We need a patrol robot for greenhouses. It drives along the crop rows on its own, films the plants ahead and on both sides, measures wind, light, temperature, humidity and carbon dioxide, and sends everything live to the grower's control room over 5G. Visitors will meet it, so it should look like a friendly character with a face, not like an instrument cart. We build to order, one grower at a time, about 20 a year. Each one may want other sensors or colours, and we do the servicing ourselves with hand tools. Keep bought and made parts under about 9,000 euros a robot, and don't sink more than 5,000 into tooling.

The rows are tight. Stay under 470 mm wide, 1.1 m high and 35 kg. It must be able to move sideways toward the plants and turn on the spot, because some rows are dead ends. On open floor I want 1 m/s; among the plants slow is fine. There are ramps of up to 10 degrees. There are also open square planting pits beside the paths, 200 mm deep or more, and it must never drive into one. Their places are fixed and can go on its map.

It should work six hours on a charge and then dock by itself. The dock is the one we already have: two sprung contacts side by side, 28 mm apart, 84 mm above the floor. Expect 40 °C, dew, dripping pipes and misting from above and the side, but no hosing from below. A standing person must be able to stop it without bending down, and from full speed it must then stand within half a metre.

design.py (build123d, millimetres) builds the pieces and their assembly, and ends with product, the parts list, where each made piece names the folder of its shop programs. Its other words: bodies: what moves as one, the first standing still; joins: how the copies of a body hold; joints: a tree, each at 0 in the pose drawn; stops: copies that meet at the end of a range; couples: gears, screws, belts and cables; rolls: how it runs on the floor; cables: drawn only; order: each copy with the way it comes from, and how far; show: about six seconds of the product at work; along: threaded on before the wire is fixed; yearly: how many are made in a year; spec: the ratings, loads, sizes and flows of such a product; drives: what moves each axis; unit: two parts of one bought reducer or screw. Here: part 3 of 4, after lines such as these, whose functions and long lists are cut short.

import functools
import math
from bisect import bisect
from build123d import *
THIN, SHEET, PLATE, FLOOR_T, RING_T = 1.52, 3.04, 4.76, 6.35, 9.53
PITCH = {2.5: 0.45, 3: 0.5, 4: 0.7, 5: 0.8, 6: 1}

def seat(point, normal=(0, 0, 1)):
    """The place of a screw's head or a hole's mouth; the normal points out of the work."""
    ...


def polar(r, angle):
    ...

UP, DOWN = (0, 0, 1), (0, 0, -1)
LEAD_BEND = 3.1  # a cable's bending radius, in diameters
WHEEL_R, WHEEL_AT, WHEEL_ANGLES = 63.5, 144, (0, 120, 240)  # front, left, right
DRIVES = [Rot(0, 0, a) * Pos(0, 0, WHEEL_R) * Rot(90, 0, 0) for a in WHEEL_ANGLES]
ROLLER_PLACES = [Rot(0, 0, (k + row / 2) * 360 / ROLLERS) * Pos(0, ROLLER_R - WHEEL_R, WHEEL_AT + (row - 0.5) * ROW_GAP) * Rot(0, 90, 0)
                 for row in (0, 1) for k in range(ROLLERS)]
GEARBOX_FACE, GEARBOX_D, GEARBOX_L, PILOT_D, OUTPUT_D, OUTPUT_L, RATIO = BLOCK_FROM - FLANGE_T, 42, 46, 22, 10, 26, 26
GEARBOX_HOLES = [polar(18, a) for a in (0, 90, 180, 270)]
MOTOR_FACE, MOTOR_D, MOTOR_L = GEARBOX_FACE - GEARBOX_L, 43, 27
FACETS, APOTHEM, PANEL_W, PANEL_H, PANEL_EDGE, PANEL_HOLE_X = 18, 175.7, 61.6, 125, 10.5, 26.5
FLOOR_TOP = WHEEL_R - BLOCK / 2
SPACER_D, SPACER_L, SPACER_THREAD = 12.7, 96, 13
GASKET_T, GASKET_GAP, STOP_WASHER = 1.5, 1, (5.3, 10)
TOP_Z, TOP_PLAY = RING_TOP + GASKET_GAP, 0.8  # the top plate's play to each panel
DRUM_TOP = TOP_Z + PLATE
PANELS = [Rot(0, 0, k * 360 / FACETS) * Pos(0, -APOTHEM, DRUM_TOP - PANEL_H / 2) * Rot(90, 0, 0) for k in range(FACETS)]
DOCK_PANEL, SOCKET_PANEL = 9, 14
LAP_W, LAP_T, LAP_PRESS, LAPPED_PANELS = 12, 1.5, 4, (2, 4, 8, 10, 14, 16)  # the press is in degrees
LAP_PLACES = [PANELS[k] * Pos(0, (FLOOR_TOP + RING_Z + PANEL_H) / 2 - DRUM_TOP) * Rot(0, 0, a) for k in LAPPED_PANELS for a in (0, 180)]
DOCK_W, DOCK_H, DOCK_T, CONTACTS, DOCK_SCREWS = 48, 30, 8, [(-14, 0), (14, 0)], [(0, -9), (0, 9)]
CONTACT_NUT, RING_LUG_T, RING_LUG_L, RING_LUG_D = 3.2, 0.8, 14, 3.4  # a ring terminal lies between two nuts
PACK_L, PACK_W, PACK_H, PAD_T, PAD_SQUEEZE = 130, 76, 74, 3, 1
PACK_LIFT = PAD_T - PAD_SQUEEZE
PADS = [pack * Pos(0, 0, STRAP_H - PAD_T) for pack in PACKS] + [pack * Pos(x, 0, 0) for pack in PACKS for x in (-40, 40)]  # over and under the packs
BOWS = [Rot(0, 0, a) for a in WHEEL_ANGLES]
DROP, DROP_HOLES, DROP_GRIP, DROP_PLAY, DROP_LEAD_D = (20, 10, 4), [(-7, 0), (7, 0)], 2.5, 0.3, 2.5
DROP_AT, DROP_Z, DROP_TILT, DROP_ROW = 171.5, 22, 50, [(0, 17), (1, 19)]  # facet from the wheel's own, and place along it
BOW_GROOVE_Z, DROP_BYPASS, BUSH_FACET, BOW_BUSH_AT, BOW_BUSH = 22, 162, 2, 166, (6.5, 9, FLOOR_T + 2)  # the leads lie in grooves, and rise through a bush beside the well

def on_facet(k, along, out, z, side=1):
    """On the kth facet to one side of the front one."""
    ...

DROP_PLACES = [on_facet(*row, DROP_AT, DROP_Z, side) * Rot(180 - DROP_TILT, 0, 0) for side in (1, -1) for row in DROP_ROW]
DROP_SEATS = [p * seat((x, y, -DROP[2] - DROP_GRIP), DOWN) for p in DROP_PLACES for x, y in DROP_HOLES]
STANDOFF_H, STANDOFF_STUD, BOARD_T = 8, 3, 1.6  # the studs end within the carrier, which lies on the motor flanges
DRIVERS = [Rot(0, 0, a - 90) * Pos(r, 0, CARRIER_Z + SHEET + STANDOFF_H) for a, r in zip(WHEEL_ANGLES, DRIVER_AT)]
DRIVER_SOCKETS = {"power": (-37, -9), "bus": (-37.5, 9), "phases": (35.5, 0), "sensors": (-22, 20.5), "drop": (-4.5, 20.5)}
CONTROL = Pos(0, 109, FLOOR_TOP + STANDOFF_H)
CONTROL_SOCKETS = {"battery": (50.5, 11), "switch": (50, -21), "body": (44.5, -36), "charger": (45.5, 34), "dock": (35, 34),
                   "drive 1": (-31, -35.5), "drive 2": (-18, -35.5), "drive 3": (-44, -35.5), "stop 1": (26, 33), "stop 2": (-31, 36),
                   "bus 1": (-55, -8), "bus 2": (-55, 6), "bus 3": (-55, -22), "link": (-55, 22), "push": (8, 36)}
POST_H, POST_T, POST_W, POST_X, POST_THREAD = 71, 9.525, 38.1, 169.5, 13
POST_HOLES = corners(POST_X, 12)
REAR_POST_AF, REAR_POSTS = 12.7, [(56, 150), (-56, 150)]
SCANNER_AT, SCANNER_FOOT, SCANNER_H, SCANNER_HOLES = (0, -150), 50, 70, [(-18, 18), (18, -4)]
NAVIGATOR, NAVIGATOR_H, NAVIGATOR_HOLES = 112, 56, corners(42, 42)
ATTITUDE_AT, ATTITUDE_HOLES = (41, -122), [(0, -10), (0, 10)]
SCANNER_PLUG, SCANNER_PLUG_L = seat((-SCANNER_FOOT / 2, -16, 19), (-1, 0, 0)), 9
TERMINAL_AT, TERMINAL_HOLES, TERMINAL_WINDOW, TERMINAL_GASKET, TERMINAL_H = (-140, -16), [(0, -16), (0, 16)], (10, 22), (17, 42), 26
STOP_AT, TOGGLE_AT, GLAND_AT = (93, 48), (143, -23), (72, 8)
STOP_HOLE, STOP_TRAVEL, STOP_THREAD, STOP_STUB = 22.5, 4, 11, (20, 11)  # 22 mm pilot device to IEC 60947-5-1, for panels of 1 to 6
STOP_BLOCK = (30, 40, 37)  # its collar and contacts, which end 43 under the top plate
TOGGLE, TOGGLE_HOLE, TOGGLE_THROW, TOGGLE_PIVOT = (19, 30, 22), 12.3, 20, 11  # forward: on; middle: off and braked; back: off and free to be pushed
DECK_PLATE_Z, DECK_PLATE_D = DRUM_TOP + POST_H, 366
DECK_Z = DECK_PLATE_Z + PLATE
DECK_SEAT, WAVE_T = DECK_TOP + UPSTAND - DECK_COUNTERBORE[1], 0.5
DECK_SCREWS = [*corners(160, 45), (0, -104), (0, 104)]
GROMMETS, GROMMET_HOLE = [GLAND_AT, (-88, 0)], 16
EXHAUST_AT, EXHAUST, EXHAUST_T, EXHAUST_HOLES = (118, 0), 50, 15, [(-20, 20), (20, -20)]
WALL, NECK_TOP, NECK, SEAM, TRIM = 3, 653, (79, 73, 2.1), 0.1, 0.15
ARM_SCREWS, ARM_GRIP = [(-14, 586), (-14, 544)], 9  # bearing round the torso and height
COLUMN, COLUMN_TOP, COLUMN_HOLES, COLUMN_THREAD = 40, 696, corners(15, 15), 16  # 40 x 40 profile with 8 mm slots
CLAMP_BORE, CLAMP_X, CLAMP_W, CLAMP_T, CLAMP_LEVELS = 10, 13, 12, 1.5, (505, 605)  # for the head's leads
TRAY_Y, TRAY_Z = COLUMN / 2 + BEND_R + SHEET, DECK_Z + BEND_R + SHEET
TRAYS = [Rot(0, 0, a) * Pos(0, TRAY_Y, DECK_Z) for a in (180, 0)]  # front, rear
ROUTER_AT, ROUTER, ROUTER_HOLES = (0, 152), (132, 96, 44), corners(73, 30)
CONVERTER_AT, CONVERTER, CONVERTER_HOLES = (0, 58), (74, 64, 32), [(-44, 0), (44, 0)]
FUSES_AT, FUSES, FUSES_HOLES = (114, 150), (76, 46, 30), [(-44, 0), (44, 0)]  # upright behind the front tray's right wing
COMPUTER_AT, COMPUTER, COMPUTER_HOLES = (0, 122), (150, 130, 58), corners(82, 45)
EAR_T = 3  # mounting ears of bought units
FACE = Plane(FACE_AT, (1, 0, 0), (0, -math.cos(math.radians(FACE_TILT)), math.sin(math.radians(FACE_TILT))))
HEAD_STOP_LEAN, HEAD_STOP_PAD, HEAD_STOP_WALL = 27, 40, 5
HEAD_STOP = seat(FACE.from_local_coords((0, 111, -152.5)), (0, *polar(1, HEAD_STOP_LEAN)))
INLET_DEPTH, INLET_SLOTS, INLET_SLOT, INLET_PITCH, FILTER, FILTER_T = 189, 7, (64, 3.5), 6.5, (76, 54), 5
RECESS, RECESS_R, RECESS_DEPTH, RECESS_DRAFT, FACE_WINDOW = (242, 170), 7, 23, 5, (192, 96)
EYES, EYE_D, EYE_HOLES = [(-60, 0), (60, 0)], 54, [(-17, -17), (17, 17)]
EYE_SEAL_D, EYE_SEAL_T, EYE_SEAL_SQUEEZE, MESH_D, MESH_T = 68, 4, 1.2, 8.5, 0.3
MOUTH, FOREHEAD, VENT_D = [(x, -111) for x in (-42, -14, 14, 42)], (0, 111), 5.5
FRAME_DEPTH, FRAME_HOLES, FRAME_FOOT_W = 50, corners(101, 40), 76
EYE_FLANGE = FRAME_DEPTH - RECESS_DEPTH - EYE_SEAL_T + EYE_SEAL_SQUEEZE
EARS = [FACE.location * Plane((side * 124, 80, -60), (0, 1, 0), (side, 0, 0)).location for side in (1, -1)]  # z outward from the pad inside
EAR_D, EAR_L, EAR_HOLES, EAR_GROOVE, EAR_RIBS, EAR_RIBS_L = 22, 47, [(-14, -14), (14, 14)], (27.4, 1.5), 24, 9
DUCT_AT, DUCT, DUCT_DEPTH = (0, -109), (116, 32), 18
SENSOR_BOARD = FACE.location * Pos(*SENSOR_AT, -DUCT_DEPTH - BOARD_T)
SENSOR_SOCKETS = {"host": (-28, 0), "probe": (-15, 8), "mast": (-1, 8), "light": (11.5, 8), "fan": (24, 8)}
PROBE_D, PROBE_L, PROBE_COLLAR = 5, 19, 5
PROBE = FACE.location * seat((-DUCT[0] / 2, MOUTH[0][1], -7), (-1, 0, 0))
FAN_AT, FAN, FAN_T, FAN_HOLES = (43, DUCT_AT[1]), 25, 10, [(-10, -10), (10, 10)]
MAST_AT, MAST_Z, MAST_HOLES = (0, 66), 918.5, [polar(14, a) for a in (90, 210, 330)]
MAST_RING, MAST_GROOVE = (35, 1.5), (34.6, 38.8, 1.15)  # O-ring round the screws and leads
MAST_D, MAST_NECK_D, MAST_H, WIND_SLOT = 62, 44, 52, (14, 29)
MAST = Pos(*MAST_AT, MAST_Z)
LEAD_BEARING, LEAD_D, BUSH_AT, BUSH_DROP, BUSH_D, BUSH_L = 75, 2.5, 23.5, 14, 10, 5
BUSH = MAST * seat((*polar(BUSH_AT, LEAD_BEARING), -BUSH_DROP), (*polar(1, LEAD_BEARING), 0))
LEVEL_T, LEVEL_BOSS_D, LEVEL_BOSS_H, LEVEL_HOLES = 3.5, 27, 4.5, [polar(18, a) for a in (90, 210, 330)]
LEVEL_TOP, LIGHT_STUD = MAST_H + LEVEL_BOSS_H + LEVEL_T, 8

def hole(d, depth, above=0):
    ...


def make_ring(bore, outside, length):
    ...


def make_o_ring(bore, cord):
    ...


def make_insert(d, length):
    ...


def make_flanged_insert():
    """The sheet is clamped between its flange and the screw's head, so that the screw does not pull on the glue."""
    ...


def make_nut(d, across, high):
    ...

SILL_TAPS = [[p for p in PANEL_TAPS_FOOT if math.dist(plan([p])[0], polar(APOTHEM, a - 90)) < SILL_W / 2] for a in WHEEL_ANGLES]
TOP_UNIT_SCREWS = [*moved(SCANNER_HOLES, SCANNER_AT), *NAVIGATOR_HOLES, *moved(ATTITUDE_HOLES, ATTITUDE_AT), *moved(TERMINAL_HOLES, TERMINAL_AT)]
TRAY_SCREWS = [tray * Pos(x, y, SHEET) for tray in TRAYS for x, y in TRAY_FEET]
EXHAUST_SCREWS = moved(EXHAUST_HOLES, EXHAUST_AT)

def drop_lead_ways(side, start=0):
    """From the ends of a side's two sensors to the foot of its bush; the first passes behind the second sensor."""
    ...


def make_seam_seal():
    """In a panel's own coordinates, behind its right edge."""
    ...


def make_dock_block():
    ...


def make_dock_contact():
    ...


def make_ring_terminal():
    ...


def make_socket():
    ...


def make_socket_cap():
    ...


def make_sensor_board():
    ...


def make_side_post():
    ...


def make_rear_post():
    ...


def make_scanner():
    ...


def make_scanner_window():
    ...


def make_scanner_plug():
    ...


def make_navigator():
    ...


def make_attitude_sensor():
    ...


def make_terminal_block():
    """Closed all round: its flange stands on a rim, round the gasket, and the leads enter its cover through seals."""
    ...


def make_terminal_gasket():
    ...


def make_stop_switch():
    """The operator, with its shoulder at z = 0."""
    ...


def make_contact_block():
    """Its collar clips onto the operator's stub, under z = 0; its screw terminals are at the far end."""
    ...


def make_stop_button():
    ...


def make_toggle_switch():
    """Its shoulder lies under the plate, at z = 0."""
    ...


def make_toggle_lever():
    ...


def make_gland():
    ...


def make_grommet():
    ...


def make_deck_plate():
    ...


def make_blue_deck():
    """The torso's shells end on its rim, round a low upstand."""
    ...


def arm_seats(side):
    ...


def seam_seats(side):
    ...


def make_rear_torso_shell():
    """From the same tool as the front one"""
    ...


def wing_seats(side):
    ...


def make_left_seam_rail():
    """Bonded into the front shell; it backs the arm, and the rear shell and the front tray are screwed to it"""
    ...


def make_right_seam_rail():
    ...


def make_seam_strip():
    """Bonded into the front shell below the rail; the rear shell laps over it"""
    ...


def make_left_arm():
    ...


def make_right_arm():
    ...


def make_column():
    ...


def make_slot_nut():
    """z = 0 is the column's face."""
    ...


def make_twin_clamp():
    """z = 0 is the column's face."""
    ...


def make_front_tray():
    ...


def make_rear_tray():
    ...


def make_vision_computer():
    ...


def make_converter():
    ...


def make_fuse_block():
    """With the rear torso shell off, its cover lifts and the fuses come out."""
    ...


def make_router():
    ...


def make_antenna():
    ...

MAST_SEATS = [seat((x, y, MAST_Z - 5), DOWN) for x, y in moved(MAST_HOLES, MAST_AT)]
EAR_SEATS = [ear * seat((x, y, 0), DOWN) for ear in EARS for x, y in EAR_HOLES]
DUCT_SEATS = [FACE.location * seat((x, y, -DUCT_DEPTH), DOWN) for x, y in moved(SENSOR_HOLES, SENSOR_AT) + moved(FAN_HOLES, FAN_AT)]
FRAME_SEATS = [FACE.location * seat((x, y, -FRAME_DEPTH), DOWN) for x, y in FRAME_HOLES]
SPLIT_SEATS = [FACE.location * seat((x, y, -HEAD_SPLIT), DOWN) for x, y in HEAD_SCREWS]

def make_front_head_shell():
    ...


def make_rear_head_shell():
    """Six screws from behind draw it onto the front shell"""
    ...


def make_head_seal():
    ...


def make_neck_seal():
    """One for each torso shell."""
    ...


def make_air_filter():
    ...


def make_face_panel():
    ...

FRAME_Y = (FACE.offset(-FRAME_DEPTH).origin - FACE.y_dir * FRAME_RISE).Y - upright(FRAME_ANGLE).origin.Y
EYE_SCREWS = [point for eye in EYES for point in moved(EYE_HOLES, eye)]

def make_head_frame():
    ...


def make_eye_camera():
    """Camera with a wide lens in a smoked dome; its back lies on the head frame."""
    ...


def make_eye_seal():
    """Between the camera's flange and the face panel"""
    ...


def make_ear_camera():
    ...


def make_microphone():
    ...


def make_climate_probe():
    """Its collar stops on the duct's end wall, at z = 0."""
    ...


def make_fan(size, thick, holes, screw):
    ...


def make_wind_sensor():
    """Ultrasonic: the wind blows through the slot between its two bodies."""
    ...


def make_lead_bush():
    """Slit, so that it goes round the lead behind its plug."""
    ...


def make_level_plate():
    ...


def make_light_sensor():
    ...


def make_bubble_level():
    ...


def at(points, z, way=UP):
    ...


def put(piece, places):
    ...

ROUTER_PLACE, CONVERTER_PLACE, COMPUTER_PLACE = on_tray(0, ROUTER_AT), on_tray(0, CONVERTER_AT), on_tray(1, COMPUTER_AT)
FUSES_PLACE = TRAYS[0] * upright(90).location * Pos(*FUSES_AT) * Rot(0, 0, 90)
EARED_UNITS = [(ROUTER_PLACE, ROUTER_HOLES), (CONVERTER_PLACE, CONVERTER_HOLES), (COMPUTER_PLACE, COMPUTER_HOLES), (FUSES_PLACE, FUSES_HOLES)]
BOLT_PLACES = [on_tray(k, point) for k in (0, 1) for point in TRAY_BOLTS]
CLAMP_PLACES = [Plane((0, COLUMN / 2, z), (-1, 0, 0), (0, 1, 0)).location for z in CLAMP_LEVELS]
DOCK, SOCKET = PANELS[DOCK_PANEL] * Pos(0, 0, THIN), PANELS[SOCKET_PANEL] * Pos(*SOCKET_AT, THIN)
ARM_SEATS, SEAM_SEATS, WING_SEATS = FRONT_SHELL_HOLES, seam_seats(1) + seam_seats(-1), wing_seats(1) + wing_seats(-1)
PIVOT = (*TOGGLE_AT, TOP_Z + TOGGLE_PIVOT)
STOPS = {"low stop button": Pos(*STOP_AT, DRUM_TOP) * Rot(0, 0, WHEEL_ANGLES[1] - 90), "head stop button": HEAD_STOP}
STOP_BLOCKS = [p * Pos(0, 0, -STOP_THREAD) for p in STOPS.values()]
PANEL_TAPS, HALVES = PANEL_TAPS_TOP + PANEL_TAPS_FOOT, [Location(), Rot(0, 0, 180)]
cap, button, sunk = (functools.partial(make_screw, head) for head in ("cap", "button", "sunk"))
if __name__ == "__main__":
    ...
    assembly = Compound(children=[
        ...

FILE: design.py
        *put(make_seam_seal(), LAP_PLACES),  # Seam seal
        *put(button(2.5, 6), [p * Pos(0, 0, THIN) for p in PANEL_TAPS]),  # Panel screw
        DOCK * make_dock_block(),  # Dock block-1
        *put(make_dock_contact(), [DOCK * p for p in at(CONTACTS, DOCK_T)]),  # Dock contact
        *put(make_nut(4, 7, CONTACT_NUT), [DOCK * p for p in at(CONTACTS, -CONTACT_NUT) + at(CONTACTS, -2 * CONTACT_NUT - RING_LUG_T)]),  # Contact nut
        *put(make_ring_terminal(), [DOCK * Pos(x, y, -CONTACT_NUT) for x, y in CONTACTS]),  # Ring terminal
        *put(cap(3, 8), [DOCK * p for p in at(DOCK_SCREWS, -THIN, DOWN)]),  # Dock screw
        SOCKET * make_socket(),  # Charging socket-1
        SOCKET * Pos(0, 0, -THIN - 4) * make_nut(8, 13, 4),  # Lock nut-1
        SOCKET * make_socket_cap(),  # Socket cap-1
        *put(make_side_post(), [Pos(x, 0, DRUM_TOP) for x in (POST_X, -POST_X)]),  # Side post
        *put(make_rear_post(), at(REAR_POSTS, DRUM_TOP)),  # Rear post
        Pos(*SCANNER_AT, DRUM_TOP) * make_scanner(),  # Laser scanner-1
        Pos(*SCANNER_AT, DRUM_TOP) * make_scanner_window(),  # Scanner window-1
        Pos(*SCANNER_AT, DRUM_TOP) * SCANNER_PLUG * make_scanner_plug(),  # Scanner plug-1
        Pos(0, 0, DRUM_TOP) * make_navigator(),  # Navigation computer-1
        Pos(*ATTITUDE_AT, DRUM_TOP) * make_attitude_sensor(),  # Attitude sensor-1
        Pos(*TERMINAL_AT, DRUM_TOP) * make_terminal_block(),  # Terminal block-1
        Pos(*TERMINAL_AT, DRUM_TOP) * make_terminal_gasket(),  # Terminal gasket-1
        *put(cap(3, 10), at(TOP_UNIT_SCREWS, TOP_Z, DOWN)),  # Unit screw
        *put(make_stop_switch(), STOPS.values()),  # Stop switch
        *put(make_stop_button(), STOPS.values()),  # Stop button
        *put(make_nut(22, 26, 4), [p * Pos(0, 0, -wall - 4) for p, wall in zip(STOPS.values(), (PLATE, HEAD_STOP_WALL))]),  # Stop switch nut
        *put(make_contact_block(), STOP_BLOCKS),  # Contact block
        Pos(*TOGGLE_AT, TOP_Z) * make_toggle_switch(),  # Main switch-1
        Pos(*PIVOT) * Rot(TOGGLE_THROW / 2, 0, 0) * make_toggle_lever(),  # Switch lever-1
        Pos(*TOGGLE_AT, DRUM_TOP) * make_nut(12, 14, 2.5),  # Main switch nut-1
        Pos(*GLAND_AT, DRUM_TOP) * make_gland(),  # Cable gland-1
        Pos(0, 0, DECK_PLATE_Z) * make_deck_plate(),  # Deck plate-1
        *put(sunk(4, 16), at(POST_HOLES, TOP_Z, DOWN) + at(POST_HOLES, DECK_Z)),  # Side post screw, thread lock
        *put(sunk(5, 16), at(REAR_POSTS, TOP_Z, DOWN) + at(REAR_POSTS, DECK_Z)),  # Rear post screw, thread lock
        *put(make_grommet(), at(GROMMETS, DECK_PLATE_Z)),  # Grommet
        Pos(*EXHAUST_AT, DECK_Z) * make_fan(EXHAUST, EXHAUST_T, EXHAUST_HOLES, 4),  # Exhaust fan-1
        *put(button(4, 20), at(EXHAUST_SCREWS, DECK_Z + EXHAUST_T)),  # Exhaust screw
        Pos(0, 0, DECK_Z) * make_blue_deck(),  # Blue deck-1
        *put(make_ring(4.3, 9, WAVE_T), at(DECK_SCREWS, DECK_SEAT)),  # Deck washer
        *put(cap(4, 16), at(DECK_SCREWS, DECK_SEAT + WAVE_T)),  # Deck screw
        Pos(0, 0, DECK_Z) * make_column(),  # Column-1
        *put(cap(5, 16), at(COLUMN_HOLES, DECK_PLATE_Z, DOWN) + at(COLUMN_HOLES, COLUMN_TOP + SHEET)),  # Column screw, thread lock
        *put(make_slot_nut(), [p * Pos(0, 0, -SHEET) for p in BOLT_PLACES] + CLAMP_PLACES),  # Slot nut
        TRAYS[0] * make_front_tray(),  # Front tray-1
        TRAYS[1] * make_rear_tray(),  # Rear tray-1
        *put(make_twin_clamp(), CLAMP_PLACES),  # Cable clamp
        *put(button(5, 12), BOLT_PLACES + [p * Pos(0, 0, 2 * CLAMP_T) for p in CLAMP_PLACES]),  # Slot screw
        *put(cap(4, 8), TRAY_SCREWS),  # Tray screw
        ROUTER_PLACE * make_router(),  # 5G router-1
        *put(make_antenna(), [ROUTER_PLACE * seat((x, ROUTER[1] / 2, 26), (0, 1, 0)) for x in (-45, 45)]),  # Antenna
        CONVERTER_PLACE * make_converter(),  # Converter-1
        COMPUTER_PLACE * make_vision_computer(),  # Vision computer-1
        FUSES_PLACE * make_fuse_block(),  # Fuse block-1
        *put(cap(3, 6), [unit * p for unit, holes in EARED_UNITS for p in at(holes, EAR_T)]),  # Ear screw
        Location() * make_left_seam_rail(),  # Left seam rail-1
        Location() * make_right_seam_rail(),  # Right seam rail-1
        *put(make_seam_strip(), HALVES),  # Seam strip
        *put(make_neck_seal(), HALVES),  # Neck seal
        Location() * make_left_arm(),  # Left arm-1
        Location() * make_right_arm(),  # Right arm-1
        *put(make_insert(4, 8), [*(p * Pos(0, 0, 0.3) * Rot(180, 0, 0) for p in ARM_SEATS), *(p * Pos(0, 0, -WALL - 0.3) for p in SEAM_SEATS)]),  # Insert M4
        *put(make_flanged_insert(), WING_SEATS + FRAME_SEATS),  # Flanged insert
        *put(button(4, 16), [p * Pos(0, 0, -ARM_GRIP) * Rot(180, 0, 0) for p in ARM_SEATS]),  # Arm screw
        *put(button(4, 10), [p * Pos(0, 0, SHEET) for p in WING_SEATS + FRAME_SEATS]),  # Frame screw
        Pos(0, FRAME_Y, COLUMN_TOP) * make_head_frame(),  # Head frame-1
        *put(make_eye_camera(), [FACE.location * Pos(x, y, -FRAME_DEPTH) for x, y in EYES]),  # Eye camera
        *put(make_eye_seal(), [FACE.location * Pos(x, y, EYE_FLANGE - FRAME_DEPTH) for x, y in EYES]),  # Eye seal
        *put(cap(3, 8), [FACE.location * p for p in at(EYE_SCREWS, -FRAME_DEPTH - SHEET, DOWN)]),  # Eye screw
        Location() * make_front_head_shell(),  # Front head shell-1
        Location() * make_rear_head_shell(),  # Rear head shell-1
        Location() * make_head_seal(),  # Head seal-1
        FACE.location * Pos(0, 0, -INLET_DEPTH) * make_air_filter(),  # Air filter-1
        *put(make_insert(3, 6), SPLIT_SEATS),  # Insert M3
        *put(cap(3, 10), [p * Pos(0, 0, 4) for p in SPLIT_SEATS]),  # Head screw
        FACE.location * Pos(0, 0, -RECESS_DEPTH) * make_face_panel(),  # Face panel-1
        *put(make_ear_camera(), EARS),  # Ear camera
        *put(make_o_ring(EAR_D, 2), [ear * Pos(0, 0, EAR_GROOVE[1] / 2) for ear in EARS]),  # Ear seal

        FACE.location * Pos(*FOREHEAD, -WALL) * make_microphone(),  # Microphone-1
        *put(hole(MESH_D, MESH_T), [FACE.location * Pos(x, y, -WALL) for x, y in MOUTH]),  # Vent mesh
        SENSOR_BOARD * make_sensor_board(),  # Sensor board-1
        FACE.location * Pos(*FAN_AT, -DUCT_DEPTH - FAN_T) * make_fan(FAN, FAN_T, FAN_HOLES, 2.5),  # Fan-1
        PROBE * make_climate_probe(),  # Climate probe-1
        *put(make_insert(2.5, 5), EAR_SEATS + DUCT_SEATS),  # Insert M2.5
        *put(button(2.5, 6), [*(p * Pos(0, 0, THIN) for p in EAR_SEATS), *(p * Pos(0, 0, BOARD_T) for p in DUCT_SEATS[:2])]),  # Sensor screw
        *put(cap(2.5, 14), [p * Pos(0, 0, FAN_T) for p in DUCT_SEATS[2:]]),  # Fan screw
        MAST * Pos(0, 0, -MAST_GROOVE[2] / 2) * make_o_ring(*MAST_RING),  # Mast seal-1
        MAST * make_wind_sensor(),  # Wind sensor-1
        BUSH * make_lead_bush(),  # Lead bush-1
        *put(cap(4, 12), MAST_SEATS),  # Mast screw
        MAST * Pos(0, 0, MAST_H) * make_level_plate(),  # Level plate-1
        *put(button(3, 12), [MAST * p for p in at(LEVEL_HOLES, LEVEL_TOP)]),  # Level screw
        MAST * Pos(0, 0, LEVEL_TOP) * make_light_sensor(),  # Light sensor-1
        MAST * Pos(*polar(17, 25), LEVEL_TOP) * make_bubble_level(),  # Bubble level-1
        Rot(0, 0, 180) * make_rear_torso_shell(),  # Rear torso shell-1
        *put(sunk(4, 10), SEAM_SEATS),  # Shell screw
    ])


# ---------------------------------------------------------------- pieces
WHITE, BLACK, BARE = "white paint", "black plastic", "aluminium"
BAR, SHEET_METAL = "aluminium 6061-T6", "aluminium 5052-H32"
GEARMOTOR = "brushless flat motor 43 mm 36 V 70 W 0.14 N m with Hall sensors and 1024-count encoder, on planetary gearbox 42 mm 26:1"
OMNI_WHEEL = "omni wheel 127 mm, double row, 32 rubber rollers"
SCANNER = "laser scanner 905 nm 270 degrees 12 V 3.6 W, Ethernet"
STOP = "emergency stop switch 22 mm, latching operator for panels of 1 to 6, IP65"
MAIN_SWITCH = "toggle switch, two poles, on-off-on, 20 A 48 V DC, sealed 12 mm bush"
BATTERY = "lithium-ion battery block 18 V 15 Ah, half of a pack of two in series with one protection board, thermistors and a 25 A fuse"
LOCKED = ("Gearbox", "Flange", "Wheel", "Block", "Carrier", "Spacer", "Side post", "Rear post", "Column")  # screws that turn with a wheel or carry the frame


def made(name, material, finish, **more):
    return name, {"folder": name.lower().replace(" ", "_"), "material": material, "finish": finish, **more}


def bought(name, what, finish=None, material=None, grams=None, **more):
    given = {"finish": finish, "material": material, "grams": grams}
    return name, {"bought": what, **{k: v for k, v in given.items() if v}, **more}


def threads(d, places, depth, pitch=None, male=False):
    """In a unit with a plastic case these are brass inserts, drawn as one with it"""
    return [{"male": male, "d": d, "pitch": pitch or PITCH[d], "from": list(p.position), "to": list((p * Pos(0, 0, -depth)).position)} for p in places]


PIECES = dict([
    made("Floor plate", "mild steel S235", "zinc steel"),
    made("Bearing block", BAR, BARE), made("Bearing spacer", BAR, BARE), made("Motor flange", BAR, BARE),
    made("Wheel shaft", "stainless steel 303", "stainless steel"),
    made("Driver carrier", SHEET_METAL, BARE), made("Battery strap", SHEET_METAL, BARE), made("Battery pad", "foam", "black foam"),
    made("Driver board", "FR4", "green"), made("Control board", "FR4", "green"), made("Sensor board", "FR4", "green"),
    made("Spacer", BAR, BARE), made("Wheel cover", "resin", "dark grey plastic"), made("Wheel sill", SHEET_METAL, BARE),
    made("Sensor bow", "resin", BLACK), made("Drum gasket", "foam", "black foam"), made("Terminal gasket", "foam", "black foam"),
    made("Top ring", SHEET_METAL, BARE), made("Top plate", SHEET_METAL, BARE),
    made("Skirt panel", SHEET_METAL, BARE), made("Dock panel", SHEET_METAL, BARE), made("Socket panel", SHEET_METAL, BARE),
    made("Dock block", "acetal (POM)", BLACK), made("Dock contact", "brass C360", "nickel"),
    made("Side post", BAR, "black paint"), made("Rear post", BAR, "black paint"),
    made("Deck plate", SHEET_METAL, BARE), made("Blue deck", "ABS", "#1673c4 paint"),
    made("Column", "aluminium 6063-T6", BARE), made("Front tray", SHEET_METAL, BARE), made("Rear tray", SHEET_METAL, BARE),
    made("Front torso shell", "ABS", WHITE), made("Rear torso shell", "ABS", WHITE),
    made("Left seam rail", "resin", "white plastic"), made("Right seam rail", "resin", "white plastic"), made("Seam strip", "resin", "white plastic"),
    made("Left arm", "resin", WHITE), made("Right arm", "resin", WHITE),
    made("Head frame", SHEET_METAL, BARE), made("Front head shell", "resin", WHITE), made("Rear head shell", "resin", WHITE),
    made("Face panel", "acrylic", "#b4b9dc plastic"), made("Eye seal", "foam", "white foam"), made("Air filter", "foam", "black foam"), made("Level plate", BAR, BARE),
    bought("Bearing outer ring", "BEARING 6803"), bought("Bearing inner ring", "BEARING 6803"),
    bought("Circlip", "circlip SW 17, 1.2 thick, without lugs", "blackened steel", "spring steel", 1, flexible=True),
    bought("Gearbox", GEARMOTOR, "steel", "steel", 290, threads=threads(3, at(GEARBOX_HOLES, GEARBOX_FACE), 8)),
    bought("Gearbox output", GEARMOTOR, "steel", "steel", 130), bought("Motor stator", GEARMOTOR, "copper", "steel", 85),
    bought("Motor rotor", GEARMOTOR, "blackened steel", "steel", 60), bought("Motor encoder", GEARMOTOR, "green plastic", "FR4", 8),
    bought("Key", "parallel key DIN 6885 A 3x3x14", "steel", "steel", 1),
    bought("Omni wheel", OMNI_WHEEL, BARE, "aluminium", 300), bought("Roller", OMNI_WHEEL, "black rubber", "rubber", 6),
    bought("Deck washer", "DIN137 M4"), bought("Cover washer", "DIN137 M4"), bought("Bow washer", "DIN137 M4"),
    bought("Gasket washer", "ISO7089 M5", "stainless steel", "stainless steel 304"), bought("Dowel", "ISO2338 4x10"),
    bought("Seam seal", f"rubber strip {LAP_W} x {LAP_T}, self-adhesive over half its width, {SPACER_L} long", "black rubber", "rubber EPDM", 2),
    bought("Ear seal", "ORING 22x2", "black rubber", "rubber EPDM"), bought("Mast seal", "ORING 35x1.5", "black rubber", "rubber EPDM"),
    bought("Head seal", "closed-cell foam strip 3 x 3, self-adhesive, 790 long", "white foam", "foam", 1),
    bought("Neck seal", "closed-cell foam strip 9 x 4, self-adhesive, 250 long", "white foam", "foam", 1),
    bought("Lead bush", "slit cable bush for a 10 mm hole and a 2.5 mm lead", "black rubber", "rubber EPDM", 0.5),
    bought("Ring terminal", "crimp ring terminal M4 for 1 mm2", "tin", "copper", 1),
    bought("Cable clamp", "twin cable clamp 2 x 10 mm, rubber lined, for M5", "black rubber", "steel", 8),
    bought("Vent mesh", "self-adhesive vent mesh 8.5 mm, water-repellent", "black fabric", "fabric", 0.02),
    bought("Standoff", "hexagon standoff M3x8, male and female, stud 3 long", "nickel", "brass", 2, threads=threads(3, [Pos()], STANDOFF_STUD, male=True) + threads(3, [Pos(0, 0, STANDOFF_H)], 6)),
    bought("Battery", BATTERY, "#24476e plastic", "plastic", 1700),
    bought("Drop sensor", "flat infrared drop sensor 20 x 10 x 4, 12 V 0.2 W, 80 mm range with background suppression, NPN, IP67", BLACK, "plastic", 5,
           threads=threads(2.5, at(DROP_HOLES, -DROP[2], DOWN), DROP[2])),
    bought("Lock nut", "ISO4035 M8x1"), bought("Contact nut", "ISO4032 M4"), bought("Charging socket", "JACK 5.5x2.1", BLACK),
    bought("Socket cap", "dust cap for a 5.5 mm socket", "black rubber", "rubber", 1),
    bought("Laser scanner", SCANNER, "light grey plastic", "plastic", 120, threads=threads(3, at(SCANNER_HOLES, 0, DOWN), 7)),
    bought("Scanner window", SCANNER, BLACK, "PC", 40), bought("Scanner plug", SCANNER, BLACK, "plastic", 2),
    bought("Navigation computer", "fanless mini computer 12 V 12 W, IP54", "light grey paint", "aluminium", 700, threads=threads(3, at(NAVIGATOR_HOLES, 0, DOWN), 7)),
    bought("Attitude sensor", "nine-axis attitude sensor, USB 5 V 0.3 W", "#a8862a paint", "aluminium", 35, threads=threads(3, at(ATTITUDE_HOLES, 0, DOWN), 7)),
    bought("Terminal block", "flanged feed-through terminal block with cover and lead seals, 8 poles, 8 A, IP67", "#1f6b4a plastic", "PA6", 22,
           threads=threads(3, at(TERMINAL_HOLES, GASKET_GAP, DOWN), 6)),
    bought("Stop switch", STOP, BLACK, "PA6", 25, threads=threads(22, [Pos()], STOP_THREAD, 1, True)), bought("Stop button", STOP, "#c0201a plastic", "PA6", 10),
    bought("Contact block", "clip-on contact block for a 22 mm operator, 2 NC contacts 3 A, screw terminals", "dark grey plastic", "PA6", 35),
    bought("Fuse block", "mini blade fuse block 32 V, 6 ways, with negative bus and cover; fuses 3 A, 3 A, 2 A, 1 A, 1 A", BLACK, "PA6", 95),
    bought("Stop switch nut", "panel nut M22 x 1", "nickel", "brass", 6, threads=threads(22, [Pos(0, 0, 4)], 4, 1)),
    bought("Main switch", MAIN_SWITCH, "light grey plastic", "bakelite", 35, threads=threads(12, [Pos(0, 0, TOGGLE_PIVOT + 2)], TOGGLE_PIVOT + 2, 0.75, True)),
    bought("Switch lever", MAIN_SWITCH, "chrome", "brass", 5),
    bought("Main switch nut", "panel nut M12 x 0.75", "nickel", "brass", 1, threads=threads(12, [Pos(0, 0, 2.5)], 2.5, 0.75)),
    bought("Cable gland", "GLAND M16", BLACK), bought("Grommet", "split grommet 16 mm for a 5 mm plate", "black rubber", "rubber EPDM", 2),
    bought("Slot nut", "slot nut M5 for an 8 mm slot", "zinc steel", "steel", 11, threads=threads(5, [Pos(0, 0, -1.5)], 8.5)),
    bought("5G router", "5G router 12 V 8 W", "dark grey paint", "aluminium", 550), bought("Antenna", "5G router 12 V 8 W", BLACK, "plastic", 20),
    bought("Converter", "DC-DC converter 36 V to 12 V 10 A, potted", BARE, "aluminium", 300),
    bought("Vision computer", "fanless vision computer 12 V 15 W, IP54", "black paint", "aluminium", 1400),
    bought("Eye camera", "dome camera 5 megapixels, USB 5 V 1 W", "gloss black plastic", "plastic", 90, threads=threads(3, at(EYE_HOLES, 0, DOWN), 7)),
    bought("Ear camera", "board camera 7 megapixels with lens barrel, USB 5 V 1 W", BLACK, "aluminium", 55),
    bought("Microphone", "electret microphone 6 mm with a waterproof membrane, IP67", BLACK, "aluminium", 1),
    bought("Fan", "fan 25 mm 12 V 0.5 W", BLACK, "plastic", 7), bought("Exhaust fan", "fan 50 x 15 mm 12 V 1.2 W, IP55", BLACK, "plastic", 28),
    bought("Climate probe", "temperature and humidity probe SHT40, 5 mm, with filter cap, I2C 3.3 V", BLACK, "plastic", 2),
    bought("Wind sensor", "ultrasonic wind sensor 12 V 0.3 W, RS-485", "white plastic", "ASA", 180,
           threads=threads(4, at(MAST_HOLES, 0, DOWN), 8) + threads(3, at(LEVEL_HOLES, MAST_H), 7)),
    bought("Light sensor", "growth light sensor with M8 stud", "stainless steel", "aluminium", 20, threads=threads(8, [Pos()], LIGHT_STUD, 1.25, True)),
    bought("Bubble level", "bubble level 10 mm, with a 15 mm flange", "chrome", "brass", 3),
    bought("Flanged insert", "knurled bush M4x8 with an 8 mm flange, for bonding in", "brass", "brass", threads=threads(4, [Pos()], 8)),
    *(bought(f"Insert M{d}", f"knurled bush M{d}x{length}, for bonding in", "brass", "brass", threads=threads(d, [Pos()], length)) for d, length in ((4, 8), (3, 6), (2.5, 5))),
    *(bought(f"{name} screw{', thread lock' * (name in LOCKED)}", size, WHITE if name in ("Shell", "Head") else "stainless steel", "stainless steel 304") for size, uses in {
        "ISO7380 M2.5x6": ["Panel", "Sensor", "Drop"], "ISO4762 M2.5x14": ["Fan"], "ISO10642 M3x12": ["Gearbox"], "ISO7380 M3x12": ["Level"],
        "ISO4762 M3x6": ["Board", "Ear"], "ISO4762 M3x8": ["Dock", "Eye"], "ISO4762 M3x10": ["Unit", "Head"],
        "ISO4762 M4x8": ["Strap", "Tray"], "ISO4762 M4x12": ["Flange", "Wheel", "Mast"], "ISO4762 M4x16": ["Deck"], "ISO7380 M4x16": ["Arm"], "ISO7380 M4x20": ["Exhaust"],
        "ISO7380 M4x10": ["Cover", "Frame", "Carrier", "Bow"], "ISO10642 M4x10": ["Shell"], "ISO10642 M4x16": ["Side post"], "ISO7380 M5x12": ["Slot"], "ISO4762 M5x16": ["Spacer", "Column"],
        "ISO10642 M5x16": ["Rear post"], "ISO10642 M5x25": ["Top plate"], "ISO4762 M6x16": ["Block"]}.items() for name in uses),
])


# ---------------------------------------------------------------- bodies and joints
def some(piece, count, lot=0):
    """The names of a piece's copies: the first count of them, or a later lot of as many."""
    return [f"{piece}-{lot * count + k + 1}" for k in range(count)]


def axis(place):
    return list((place * Pos(0, 0, 1)).position - place.position)


WHEELS = ["front wheel", "left wheel", "right wheel"]
ROLLER_COUNT = len(ROLLER_PLACES)
BODIES = {"base": ["Floor plate-1"], **{name: [f"Stop button-{k}"] for k, name in enumerate(STOPS, 1)}, "main switch": ["Switch lever-1"]}
JOINTS = [*({"name": name, "type": "slide", "on": "base", "moves": name, "at": list(place.position), "axis": axis(place * Rot(180, 0, 0)), "range": [0, STOP_TRAVEL],
             "holds_by": [f"Stop switch-{k}", f"Stop button-{k}"]} for k, (name, place) in enumerate(STOPS.items(), 1)),
          {"name": "main switch", "type": "hinge", "on": "base", "moves": "main switch", "at": PIVOT, "axis": [-1, 0, 0], "range": [0, TOGGLE_THROW],
           "holds_by": ["Main switch-1", "Switch lever-1"]}]
for k, (wheel, drive) in enumerate(zip(WHEELS, DRIVES)):
    BODIES[wheel] = [name for piece, count in (("Omni wheel", 1), ("Wheel shaft", 1), ("Wheel screw, thread lock", 4), ("Bearing inner ring", 2), ("Circlip", 1), ("Key", 1), ("Gearbox output", 1))
                     for name in some(piece, count, k)]
    BODIES[f"{wheel} rotor"] = some("Motor rotor", 1, k)
    JOINTS += [{"name": name, "type": "hinge", "on": "base", "moves": name, "at": list((drive * Pos(0, 0, z)).position), "axis": axis(drive)}
               for name, z in ((wheel, WHEEL_AT), (f"{wheel} rotor", MOTOR_FACE))]
    for copy, place in zip(some("Roller", ROLLER_COUNT, k), ROLLER_PLACES):
        name = copy.lower().replace("-", " ")
        BODIES[name] = [copy]
        JOINTS.append({"name": name, "type": "hinge", "on": wheel, "moves": name, "at": list((drive * place).position), "axis": axis(drive * place)})

PANEL_NAMES = [{DOCK_PANEL: "Dock panel-1", SOCKET_PANEL: "Socket panel-1"}.get(k, f"Skirt panel-{k + 1 - (k > DOCK_PANEL) - (k > SOCKET_PANEL)}") for k in range(FACETS)]
INSERT_HOSTS = {"Insert M4": ["Left arm"] * 2 + ["Right arm"] * 2 + ["Left seam rail"] * 4 + ["Right seam rail"] * 4,
                "Flanged insert": ["Left seam rail"] * 2 + ["Right seam rail"] * 2 + ["Front head shell"] * len(FRAME_SEATS),
                "Insert M3": ["Front head shell"] * len(SPLIT_SEATS), "Insert M2.5": ["Front head shell"] * len(EAR_SEATS + DUCT_SEATS)}
JOINS = [*([f"{insert}-{k + 1}", f"{host}-1", "glue"] for insert, hosts in INSERT_HOSTS.items() for k, host in enumerate(hosts)),
         *([f"Dowel-{k + 1}", f"Bearing block-{k // 2 + 1}", "press"] for k in range(6)),
         *([f"Battery pad-{k}", f"Battery strap-{k}" if k < 3 else "Floor plate-1", "glue"] for k in range(1, len(PADS) + 1)),
         *([copy, "Front torso shell-1", "glue"] for copy in ("Left seam rail-1", "Right seam rail-1", *some("Seam strip", 2), "Neck seal-1")),
         *([f"{piece}-1", "Front head shell-1", "glue"] for piece in ("Face panel", "Microphone", "Climate probe", "Head seal")),
         ["Neck seal-2", "Rear torso shell-1", "glue"], ["Air filter-1", "Rear head shell-1", "glue"], ["Bubble level-1", "Level plate-1", "glue"],
         *([f"Eye seal-{k}", f"Eye camera-{k}", "glue"] for k in (1, 2)), *([mesh, "Front head shell-1", "glue"] for mesh in some("Vent mesh", len(MOUTH))),
         ["Drum gasket-1", "Top ring-1", "glue"], ["Terminal gasket-1", "Terminal block-1", "glue"],
         *([seal, PANEL_NAMES[k], "glue"] for n, k in enumerate(LAPPED_PANELS) for seal in some("Seam seal", 2, n)),
         *([f"Contact block-{k}", f"Stop switch-{k}", "clamp"] for k in (1, 2)),
         ["Socket cap-1", "Charging socket-1", "press"], ["Lead bush-1", "Front head shell-1", "press"]]


# ---------------------------------------------------------------- order of assembly
def step(copies, way, travel):
    return {"put": [copies] if isinstance(copies, str) else copies, "from": list(way), "travel": travel}


def one_by_one(piece, places, travel, first=1):
    """Each copy goes in along the axis of its own place."""
    return [step(f"{piece}-{first + k}", axis(p), travel) for k, p in enumerate(places)]


def group(name, first, *steps):
    return {"group": name, "steps": [{"put": first}, *steps]}


def drive_steps(k):
    out = Vector(axis(DRIVES[k]))
    mine = lambda piece, count=1: some(piece, count, k)
    bearing = lambda n: step([mine("Bearing outer ring", 2)[n], mine("Bearing inner ring", 2)[n]], -out, 30)
    return [group(f"motor {k + 1}", [mine(piece)[0] for piece in ("Gearbox", "Gearbox output", "Motor stator", "Motor rotor", "Motor encoder")],
                  step(mine("Key"), axis(DRIVES[k] * Rot(0, 90, 0)), 10), step(mine("Motor flange"), out, 35), step(mine("Gearbox screw, thread lock", 4), out, 20)),
            group(f"drive {k + 1}", mine("Bearing block"), step(mine("Dowel", 2), DOWN, 12), bearing(0), step(mine("Bearing spacer"), -out, 25), bearing(1),
                  step(mine("Wheel shaft"), out, 35), step(mine("Circlip"), -out, 10), step(f"@motor {k + 1}", -out, 35), step(mine("Flange screw, thread lock", 4), -out, 85),
                  step(mine("Omni wheel") + mine("Roller", ROLLER_COUNT), out, 25), step(mine("Wheel screw, thread lock", 4), out, 30))]


def panel(k):
    return step(f"@panel {k}" if k in (DOCK_PANEL, *LAPPED_PANELS) else PANEL_NAMES[k], axis(PANELS[k]), 25)


def lapped_panel(n, k):
    inward = -Vector(axis(PANELS[k]))
    socket = [step("Charging socket-1", -inward, 20), step("Lock nut-1", inward, 15), step("Socket cap-1", -inward, 10)]
    return group(f"panel {k}", [PANEL_NAMES[k]], step(some("Seam seal", 2, n), inward, 10), *socket * (k == SOCKET_PANEL))


def bow_steps(k):
    sensors, screws = len(DROP_PLACES), len(DROP_SEATS)
    return [group(f"bow {k + 1}", [f"Sensor bow-{k + 1}"], *one_by_one("Drop sensor", [BOWS[k] * p for p in DROP_PLACES], 12, 1 + k * sensors),
                  *one_by_one("Drop screw", [BOWS[k] * p for p in DROP_SEATS], 14, 1 + k * screws)),
            step(f"@bow {k + 1}", DOWN, 40), step(some("Bow washer", 2, k), DOWN, 15), step(some("Bow screw", 2, k), DOWN, 20)]


def panel_screws(k, in_sill=False):
    return step([f"Panel screw-{n + 1}" for n, p in enumerate(PANEL_TAPS) if n // 2 % FACETS == k and any(p in taps for taps in SILL_TAPS) == in_sill], axis(PANELS[k]), 12)


def door_steps(k):
    return [group(f"door {k + 1}", [f"Wheel sill-{k + 1}"], *(s for n in DOORS[k] for s in (panel(n), panel_screws(n, True)))),
            step(f"@door {k + 1}", axis(DRIVES[k]), 40), *(panel_screws(n) for n in DOORS[k])]


DOORS = [[(a * FACETS // 360 + n) % FACETS for n in (0, -1, 1)] for a in WHEEL_ANGLES]
# Leads go in with the parts that they join, and are left out of the order
FRONT, BACK, FACING = Vector(0, -1, 0), Vector(0, 1, 0), FACE.z_dir
ORDER = [
    {"put": ["Floor plate-1"]},
    *(s for k in range(3) for s in (*drive_steps(k), step(f"@drive {k + 1}", UP, 100), step(some("Block screw, thread lock", 2, k), DOWN, 20))),
    step(some("Standoff", 4, 3), UP, 15), step("Control board-1", UP, 12), step(some("Board screw", 4, 3), UP, 12),
    step("Driver carrier-1", UP, 50), step(some("Carrier screw, thread lock", 6), UP, 20),
    step(some("Wheel cover", 3), UP, 100), step(some("Cover washer", 6), UP, 100), step(some("Cover screw", 6), UP, 100),
    step(some("Standoff", 12), UP, 15), step(some("Driver board", 3), UP, 30),
    step(some("Board screw", 12), UP, 12), step(some("Battery pad", len(PADS))[2:], UP, 100), step(some("Battery", 2), UP, 100),
    *(s for k in (1, 2) for s in (group(f"strap {k}", [f"Battery strap-{k}"], step(f"Battery pad-{k}", DOWN, 85)), step(f"@strap {k}", UP, 100))),
    step(some("Strap screw", 8), UP, 15), step(some("Spacer", 6), UP, 20), step(some("Spacer screw, thread lock", 6), DOWN, 20), *(s for k in range(3) for s in bow_steps(k)),
    group("ring", ["Top ring-1"], step("Drum gasket-1", UP, 10), step(some("Gasket washer", 6), UP, 10)), step("@ring", UP, 15),
    group("feed-through", ["Terminal block-1"], step("Terminal gasket-1", DOWN, 15)),
    group("top", ["Top plate-1"], step(some("Side post", 2) + some("Rear post", 2), UP, 15),
          step(some("Side post screw, thread lock", 4) + some("Rear post screw, thread lock", 2), DOWN, 20),
          step(["Laser scanner-1", "Scanner window-1", "Scanner plug-1"], UP, 15), step(["Navigation computer-1", "Attitude sensor-1"], UP, 20), step("@feed-through", UP, 20),
          step(some("Unit screw", len(TOP_UNIT_SCREWS)), DOWN, 20), step(["Stop switch-1", "Stop button-1"], UP, 45), step("Stop switch nut-1", DOWN, 35), step("Contact block-1", DOWN, 20),
          step(["Main switch-1", "Switch lever-1"], DOWN, 45), step("Main switch nut-1", UP, 40), step("Cable gland-1", UP, 15)),
    step("@top", UP, 50), step(some("Top plate screw", 6), UP, 30),
    group(f"panel {DOCK_PANEL}", ["Dock panel-1"], step("Dock block-1", BACK, 15), step(some("Dock screw", 2), FRONT, 15), step(some("Dock contact", 2), BACK, 20), step(some("Contact nut", 2), FRONT, 15),
          step(some("Ring terminal", 2), FRONT, 15), step(some("Contact nut", 2, 1), FRONT, 15)),
    *(s for n, k in enumerate(LAPPED_PANELS) for s in (lapped_panel(n, k), panel(k), panel_screws(k))),
    *(s for k in range(FACETS) if not any(k in others for others in (*DOORS, LAPPED_PANELS)) for s in (panel(k), panel_screws(k))),
    *(s for k in range(3) for s in door_steps(k)),
    group("deck", ["Deck plate-1"], step(some("Grommet", 2), UP, 12), step("Exhaust fan-1", UP, 15), step(some("Exhaust screw", 2), UP, 25),
          step("Column-1", UP, 15), step(some("Column screw, thread lock", 4), DOWN, 20)),
    step("@deck", UP, 20), step(some("Side post screw, thread lock", 4, 1) + some("Rear post screw, thread lock", 2, 1), UP, 20),
    step("Blue deck-1", UP, 480), step(some("Deck washer", 6), UP, 15), step(some("Deck screw", 6), UP, 25),
    step(["Slot nut-1", "Slot nut-3"], UP, 460), step(["Slot nut-2", "Slot nut-4"], UP, 280), step(["Front tray-1", "Rear tray-1"], UP, 480),
    step("Slot nut-5", UP, 220), step("Slot nut-6", UP, 120), step(some("Cable clamp", 2), BACK, 15),
    *one_by_one("Slot screw", BOLT_PLACES + CLAMP_PLACES, 15), step(some("Tray screw", 4), UP, 15),
    step(["5G router-1", *some("Antenna", 2)], FRONT, 50), step("Converter-1", FRONT, 50), step(some("Ear screw", 6), FRONT, 15),
    step(["Vision computer-1", "Fuse block-1"], BACK, 50), step(some("Ear screw", 6, 1), BACK, 15),
    group("eyes", ["Head frame-1"], step(some("Eye camera", 2), FACING, 20), step(some("Eye screw", 4), -FACING, 15), step(some("Eye seal", 2), FACING, 30)),
    step("@eyes", UP, 20), step(some("Column screw, thread lock", 4, 1), UP, 20),
    *(group(f"{side} rail", [f"{side.title()} seam rail-1"], *one_by_one("Insert M4", seam_seats(way), 12, 5 + 4 * k), *one_by_one("Flanged insert", wing_seats(way), 12, 1 + 2 * k))
      for k, (side, way) in enumerate((("left", 1), ("right", -1)))),
    *(group(f"{side} arm", [f"{side.title()} arm-1"], *one_by_one("Insert M4", [p * Rot(180, 0, 0) for p in arm_seats(way)], 12, 1 + 2 * k))
      for k, (side, way) in enumerate((("left", 1), ("right", -1)))),
    group("chest", ["Front torso shell-1"], step("@left rail", (-1, 0, 0), 30), step("@right rail", (1, 0, 0), 30),
          step("Seam strip-1", (-1, 0, 0), 30), step("Seam strip-2", (1, 0, 0), 30), step("Neck seal-1", FRONT, 30),
          step("@left arm", axis(ARM_SEATS[0]), 30), step("@right arm", axis(ARM_SEATS[2]), 30), *one_by_one("Arm screw", [p * Rot(180, 0, 0) for p in ARM_SEATS], 15)),
    step("@chest", FRONT, 220), step(some("Frame screw", 4), BACK, 15),
    group("back", ["Rear torso shell-1"], step("Neck seal-2", BACK, 30)), step("@back", BACK, 200), *one_by_one("Shell screw", SEAM_SEATS, 15),
    group("mast", ["Wind sensor-1"], step("Level plate-1", UP, 15), step(some("Level screw", 3), UP, 18), step(["Light sensor-1", "Bubble level-1"], UP, 15)),
    group("face", ["Front head shell-1"], *one_by_one("Flanged insert", FRAME_SEATS, 12, 5), *one_by_one("Insert M3", SPLIT_SEATS, 10), *one_by_one("Insert M2.5", EAR_SEATS + DUCT_SEATS, 10),
          step("Face panel-1", FACING, 30), step(["Microphone-1", *some("Vent mesh", len(MOUTH))], -FACING, 25), step("Climate probe-1", axis(PROBE), PROBE_L + 2),
          *(step(f"Ear {piece}-{k}", (way, 0, 0), 70) for k, way in ((1, -1), (2, 1)) for piece in ("seal", "camera")),
          step(["Sensor board-1", "Fan-1"], -FACING, 20), *one_by_one("Sensor screw", EAR_SEATS + DUCT_SEATS[:2], 70), step(some("Fan screw", 2), -FACING, 20),
          step("Mast seal-1", UP, 15), step("@mast", UP, 15), step(some("Mast screw", 3), DOWN, 40), step("Lead bush-1", axis(BUSH), 10), step("Head seal-1", -FACING, 15)),
    step("@face", FACING, 130), step(some("Frame screw", 4, 1), -FACING, 15),
    group("back of the head", ["Rear head shell-1"], step("Air filter-1", FACING, 30), step(["Stop switch-2", "Stop button-2"], axis(HEAD_STOP), 45),
          step("Stop switch nut-2", -Vector(axis(HEAD_STOP)), 35), step("Contact block-2", -Vector(axis(HEAD_STOP)), 20)),
    step("@back of the head", -FACING, 130), step(some("Head screw", 6), -FACING, 70),
]


# ---------------------------------------------------------------- cables
def lead(d, finish, *points):
    """A cable along straight runs, with each corner rounded to a little over three diameters."""
    points = [Vector(p) for p in points]
    ways = [(b - a).normalized() for a, b in zip(points, points[1:])]
    through = [(points[0], ways[0])]
    for corner, a, b in zip(points[1:], ways, ways[1:]):
        short = LEAD_BEND * d * math.tan(math.radians(a.get_angle(b)) / 2)
        through += [(corner - a * short, a), (corner + b * short, b)]
    return {"d": d, "finish": finish, "through": [["base", list(p), list(way)] for p, way in [*through, (points[-1], ways[-1])]]}


def spot(place, *point):
    return tuple((place * Pos(*point)).position)


def riser(board, socket, z):
    """From a board's socket straight up to that height."""
    x, y, top = spot(board, *socket, BOARD_T)
    return [(x, y, top), (x, y, z)]


def from_control(name, z):
    return riser(CONTROL, CONTROL_SOCKETS[name], z)


def from_sensors(name, back):
    return [spot(SENSOR_BOARD, *SENSOR_SOCKETS[name], z) for z in (0, -back)]


def from_drop_sensor(k, side, n):
    """Along its groove in the bow, up through the bush, and across to the plug on its wheel's driver board. The right rear pair goes round the control board's leads."""
    way, board, (x, y) = [spot(BOWS[k], *p) for p in drop_lead_ways(side)[n]], DRIVERS[k], DRIVER_SOCKETS["drop"]
    pin, round_about = x + side * 2.8 * (0.5 + (n == (side > 0))), (k, side) == (2, -1)
    level = DROP_LEVEL - round_about * (4 + 3 * n)
    rising = [(*way[-1][:2], FLOOR_TOP + 10), *(spot(BOWS[k] * on_facet(BUSH_FACET, 1.8 - 3.6 * n, BOW_BUSH_AT, z, side), 0, 0, 0) for z in (level - 20, level))]
    across = [(-70 - 3 * n, 84, level)] * round_about + [spot(board, pin, side * ((22 if round_about else 42) - 3 * n), DROP_LEVEL - board.position.Z)]
    return lead(DROP_LEAD_D, RUBBER, *way, *rising, *across, *riser(board, (pin, y), DROP_LEVEL)[::-1])


def from_fuses(x, y, z):
    """From the fuse block's lower side straight down to that height."""
    return [(x, y, FUSES_PLACE.position.Z - FUSES[0] / 2), (x, y, z)]


def in_the_clamps(side, angle):
    """Through one eye of both cable clamps."""
    x, y = polar(2.9, angle)
    x, y = side * (CLAMP_X + x), COLUMN / 2 + CLAMP_T + CLAMP_BORE / 2 + y
    return [(x, y, CLAMP_LEVELS[1] + 22), (x, y, CLAMP_LEVELS[0] - 14)]


def down_the_column(side, angle, port):
    return [*in_the_clamps(side, angle), (*port, COMPUTER_TOP + 24), (*port, COMPUTER_TOP)]


def by_the_mast(r, z):
    return spot(MAST, *polar(r, LEAD_BEARING), z)


def on_face(*point):
    return spot(FACE.location, *point)


RUBBER, RED, GREY = "black rubber", "red plastic", "grey plastic"
LOW, HIGH, PACK_TOP = 129, 135, FLOOR_TOP + PACK_LIFT + PACK_H  # the two levels at which cables run under the top plate
DROP_LEVEL, TOGGLE_SIDE, TERMINAL_TOP = 117.5, TOGGLE_AT[0] - TOGGLE[0] / 2, DRUM_TOP + TERMINAL_H
PORTS_X, COMPUTER_TOP, COMPUTER_FOOT = 2 - NAVIGATOR / 2, TRAY_Z + COMPUTER_AT[1] + COMPUTER[1] / 2, TRAY_Z + COMPUTER_AT[1] - COMPUTER[1] / 2
ROUTER_TOP = TRAY_Z + ROUTER_AT[1] + ROUTER[1] / 2
# Rails
#   36 V (42 V full), 20 A: the battery's two blocks in series, through the control board's main fuse and then the main switch; 2.5 mm2.
#     Charged at 3 A by the socket or the dock, through diodes and a 5 A fuse; 0.75 mm2.
#   36 V drives, 15 A at peak: through the control board's two transistors, or at the start a third with 33 ohms, and then its relay; a 7.5 A fuse and 1 mm2 to each driver board.
#   36 V body: a 5 A fuse and 1 mm2 to the converter.
#   12 V 10 A: the converter on the front tray, by 1.5 mm2 to the fuse block. From there 3 A and 0.75 mm2 to each computer (the navigation computer feeds the scanner),
#     2 A and 0.75 mm2 to the router, and 1 A and 0.25 mm2 each to the exhaust fan and the sensor board.
#   12 V 0.5 A: a converter on the control board, for relay and stop loops, and one on each driver board, for gates and, through a 0.2 A resetting fuse, drop sensors.
#   15 V brake line, 0.1 mA: from the battery ahead of the main switch, and from each motor as it turns.
#   5 V: a regulator on each driver board, for Hall sensors and encoder; USB from the computers, for the attitude sensor and the four cameras. 3.3 V: a regulator on each board.
# Loads; each lead ends in a keyed plug, and plugs that fit each other's sockets have the same poles: XT60 battery, Mega-Fit main switch, Mini-Fit body, XT30 drives,
# JST VH phases and charging, JST PH signals (in the drum 2 poles push, 3 link, 4 stop buttons, 5 drivers' bus, 6 drop sensors, 7 motor), USB and RJ45 on the computers
#   each motor: its driver board, by a phase lead; its Hall sensors and encoder by a second lead. The drivers keep starts and stops within 2 m/s2, and hold.
#   stop buttons, in series: one contact of each turns all three transistors off, the other drops the relay, and either puts the brake on, as does switching off.
#   brake: each motor works on 15 ohms of its own, and under 0.3 m/s all three are shorted. The robot stops straight, at 2.3 m/s2 at first, within 0.33 m from 1 m/s
#     and 23 mm from 0.25 m/s. There is no parking brake: it creeps at 0.06 m/s down 3 degrees, and is parked on the level. The main switch's third position frees the wheels.
#   driver boards: CAN and the brake's two lines from the control board, which has CAN to the navigation computer. Drop sensors: inputs of their wheel's driver board.
#   wind sensor, light sensor, climate probe, fan: the sensor board, which has RS-485 to the vision computer. Cameras and microphone: the vision computer. Router, scanner: Ethernet.
# Leads are drawn without their plugs and ties, and without the 150 mm loops that let the top plate or the back of the head come off
CABLES = [
    lead(7, RED, *((x, -95, z) for x, z in ((95, PACK_TOP), (95, HIGH), (-95, HIGH), (-95, PACK_TOP)))),  # joins the battery's blocks, with their cell taps
    lead(7, RED, (-102, -2, PACK_TOP), (-102, -2, HIGH), (-60, 100, HIGH), *from_control("battery", HIGH)[::-1]),
    lead(7, RED, (TOGGLE_SIDE, TOGGLE_AT[1] + 4, HIGH), (100, TOGGLE_AT[1] + 4, HIGH), *from_control("switch", HIGH)[::-1]),
    lead(3, GREY, (TOGGLE_SIDE, TOGGLE_AT[1] - 8, 124), (118, TOGGLE_AT[1] - 8, 124), (106, -10, 124), (62, 62, 124), (56, 74, 124), (30, 84, 124), *from_control("push", 124)[::-1]),
    lead(3, GREY, *(spot(STOP_BLOCKS[0], 0, STOP_BLOCK[1] / 2 + y, 6 - STOP_BLOCK[2]) for y in (0, 38)), (34, 108, 102), *from_control("stop 1", 102)[::-1]),
    lead(4.5, RED, spot(SOCKET, 0, 0, -15.2), spot(SOCKET, 0, 42.7, -15.2), (-122, 2, 118), (-63, 137, 118), (20, 134, 118), *from_control("charger", 118)[::-1]),
    *(lead(2.5, RED, *(spot(DOCK, x, y, -CONTACT_NUT - (RING_LUG_T + RING_LUG_D) / 2) for y in (RING_LUG_L, 26)), spot(DOCK, x, 26, -24 - x / 7), spot(DOCK, x / 7 - 26, 26, -24 - x / 7),
           *riser(CONTROL * Pos(-x / 7, 0), CONTROL_SOCKETS["dock"], DOCK.position.Z + 26)[::-1]) for x, _ in CONTACTS),
    *(lead(5, RED, *from_control(f"drive {k + 1}", z), *riser(board, DRIVER_SOCKETS["power"], z)[::-1]) for k, (board, z) in enumerate(zip(DRIVERS, (HIGH, LOW, LOW)))),
    *(lead(3, GREY, *from_control(f"bus {k + 1}", 124.5), (x, 74, 124.5), *riser(board, DRIVER_SOCKETS["bus"], 124.5)[::-1])
      for k, (board, x) in enumerate(zip(DRIVERS, (-37.5, -24.5, -50.5)))),
    *(lead(d, finish, *riser(board, DRIVER_SOCKETS[socket], LOW), spot(drive, top, LOW - WHEEL_R, MOTOR_FACE), spot(drive, x, 11, MOTOR_FACE))
      for board, drive in zip(DRIVERS, DRIVES) for socket, d, finish, top, x in (("phases", 4, RUBBER, 28, 28), ("sensors", 3, GREY, 39, 32.5))),
    *(from_drop_sensor(k, side, n) for k in range(len(BOWS)) for side in (1, -1) for n in range(len(DROP_ROW))),
    *(lead(3, GREY, *((TERMINAL_AT[0], TERMINAL_AT[1] + y, h) for h in (DRUM_TOP - 8, z)), *from_control(name, z)[::-1]) for name, y, z in (("link", 0, 125), ("stop 2", 7, LOW))),
    lead(3, GREY, *(spot(STOP_BLOCKS[1], 0, 12, -STOP_BLOCK[2] - z) for z in (0, 9)), (-26, 60, 690), (-26, 30, 652), *in_the_clamps(-1, 0), (-40, 24, 476), (-60, 2.3, 420),
         (-91.2, 2.3, 280), (-91.2, 2.3, 200), *((TERMINAL_AT[0], TERMINAL_AT[1] + 7, z) for z in (200, TERMINAL_TOP))),
    lead(4, RUBBER, (*TERMINAL_AT, TERMINAL_TOP), (*TERMINAL_AT, 198), (-100, -30, 185), (PORTS_X, -30, 185)),
    lead(5, "#d9a520 plastic", *(spot(Pos(*SCANNER_AT, DRUM_TOP) * SCANNER_PLUG, 0, 0, SCANNER_PLUG_L + z) for z in (0, 8)), (-76, -148, 164), (-112, -95, 168), (-104, -30, 165), (PORTS_X, -30, 165)),

    lead(3, RED, (-SCANNER_FOOT / 2, -145, 172), (-64, -135, 173), (-100, -85, 176), (-122, -20, 174), (-110, 10, 165), (PORTS_X, 10, 165)),
    lead(3.5, RUBBER, (ATTITUDE_AT[0], ATTITUDE_AT[1] + 15, 156), (ATTITUDE_AT[0], -72, 151), (-80, -72, 151), (-80, -10, 165), (PORTS_X, -10, 165)),
    lead(7, RUBBER, *from_control("body", 116), (*GLAND_AT, 116), (*GLAND_AT, 256), (66, -44, 256), (CONVERTER[0] / 2, -44, 264)),
    lead(6, RED, *from_fuses(-132, -8, 286), (-112, -44, 286), (-CONVERTER[0] / 2, -44, 286)),
    lead(4, RED, *from_fuses(-96, -2, 300), (-90, -2, 270), (-90, -2, 185), (PORTS_X, -10, 185)),
    lead(4, RED, *from_fuses(-104, 4, 268), (-104, 46, 268), (-52, 46, 268), (-52, 46, COMPUTER_FOOT)),
    lead(4, RED, *from_fuses(-108, -8, 300), (-100, -46, 300), (-100, -46, 360), (-ROUTER[0] / 2, -46, 360)),
    lead(2.5, RED, *from_fuses(-120, -10, 306), (-120, -62, 306), *((EXHAUST_AT[0], y, z) for y, z in ((-62, 306), (-40, 230), (-EXHAUST / 2, 230)))),
    lead(2.5, RED, *from_fuses(-116, 4, 324), (-116, 36, 324), (-116, 36, 430), (-20, 36, 430), (-20, 36, COMPUTER_TOP)),  # goes on in the sensor board's lead
    lead(5, "blue plastic", (PORTS_X, 10, 185), (-86.5, 2.5, 185), (-86.5, 2.5, 258), (-66, 26, 258), (-66, 58, 258), (-66, 58, COMPUTER_FOOT)),
    lead(5, "blue plastic", (58, -52, ROUTER_TOP), (58, -52, 456), (58, 50, 456), (58, 50, COMPUTER_TOP)),
    *(lead(4, RUBBER, on_face(x, y, -FRAME_DEPTH), on_face(x, y, -FRAME_DEPTH - 36), (side * 10, 36, 690), *down_the_column(side, 180, (side * 8, 52))) for (x, y), side in zip(EYES, (-1, 1))),
    *(lead(4, RUBBER, spot(ear, 0, 0, -9), spot(ear, 0, 0, -42), (side * 18, 46, 690), *down_the_column(side, 90, (side * 24, 56))) for ear, side in zip(EARS, (1, -1))),
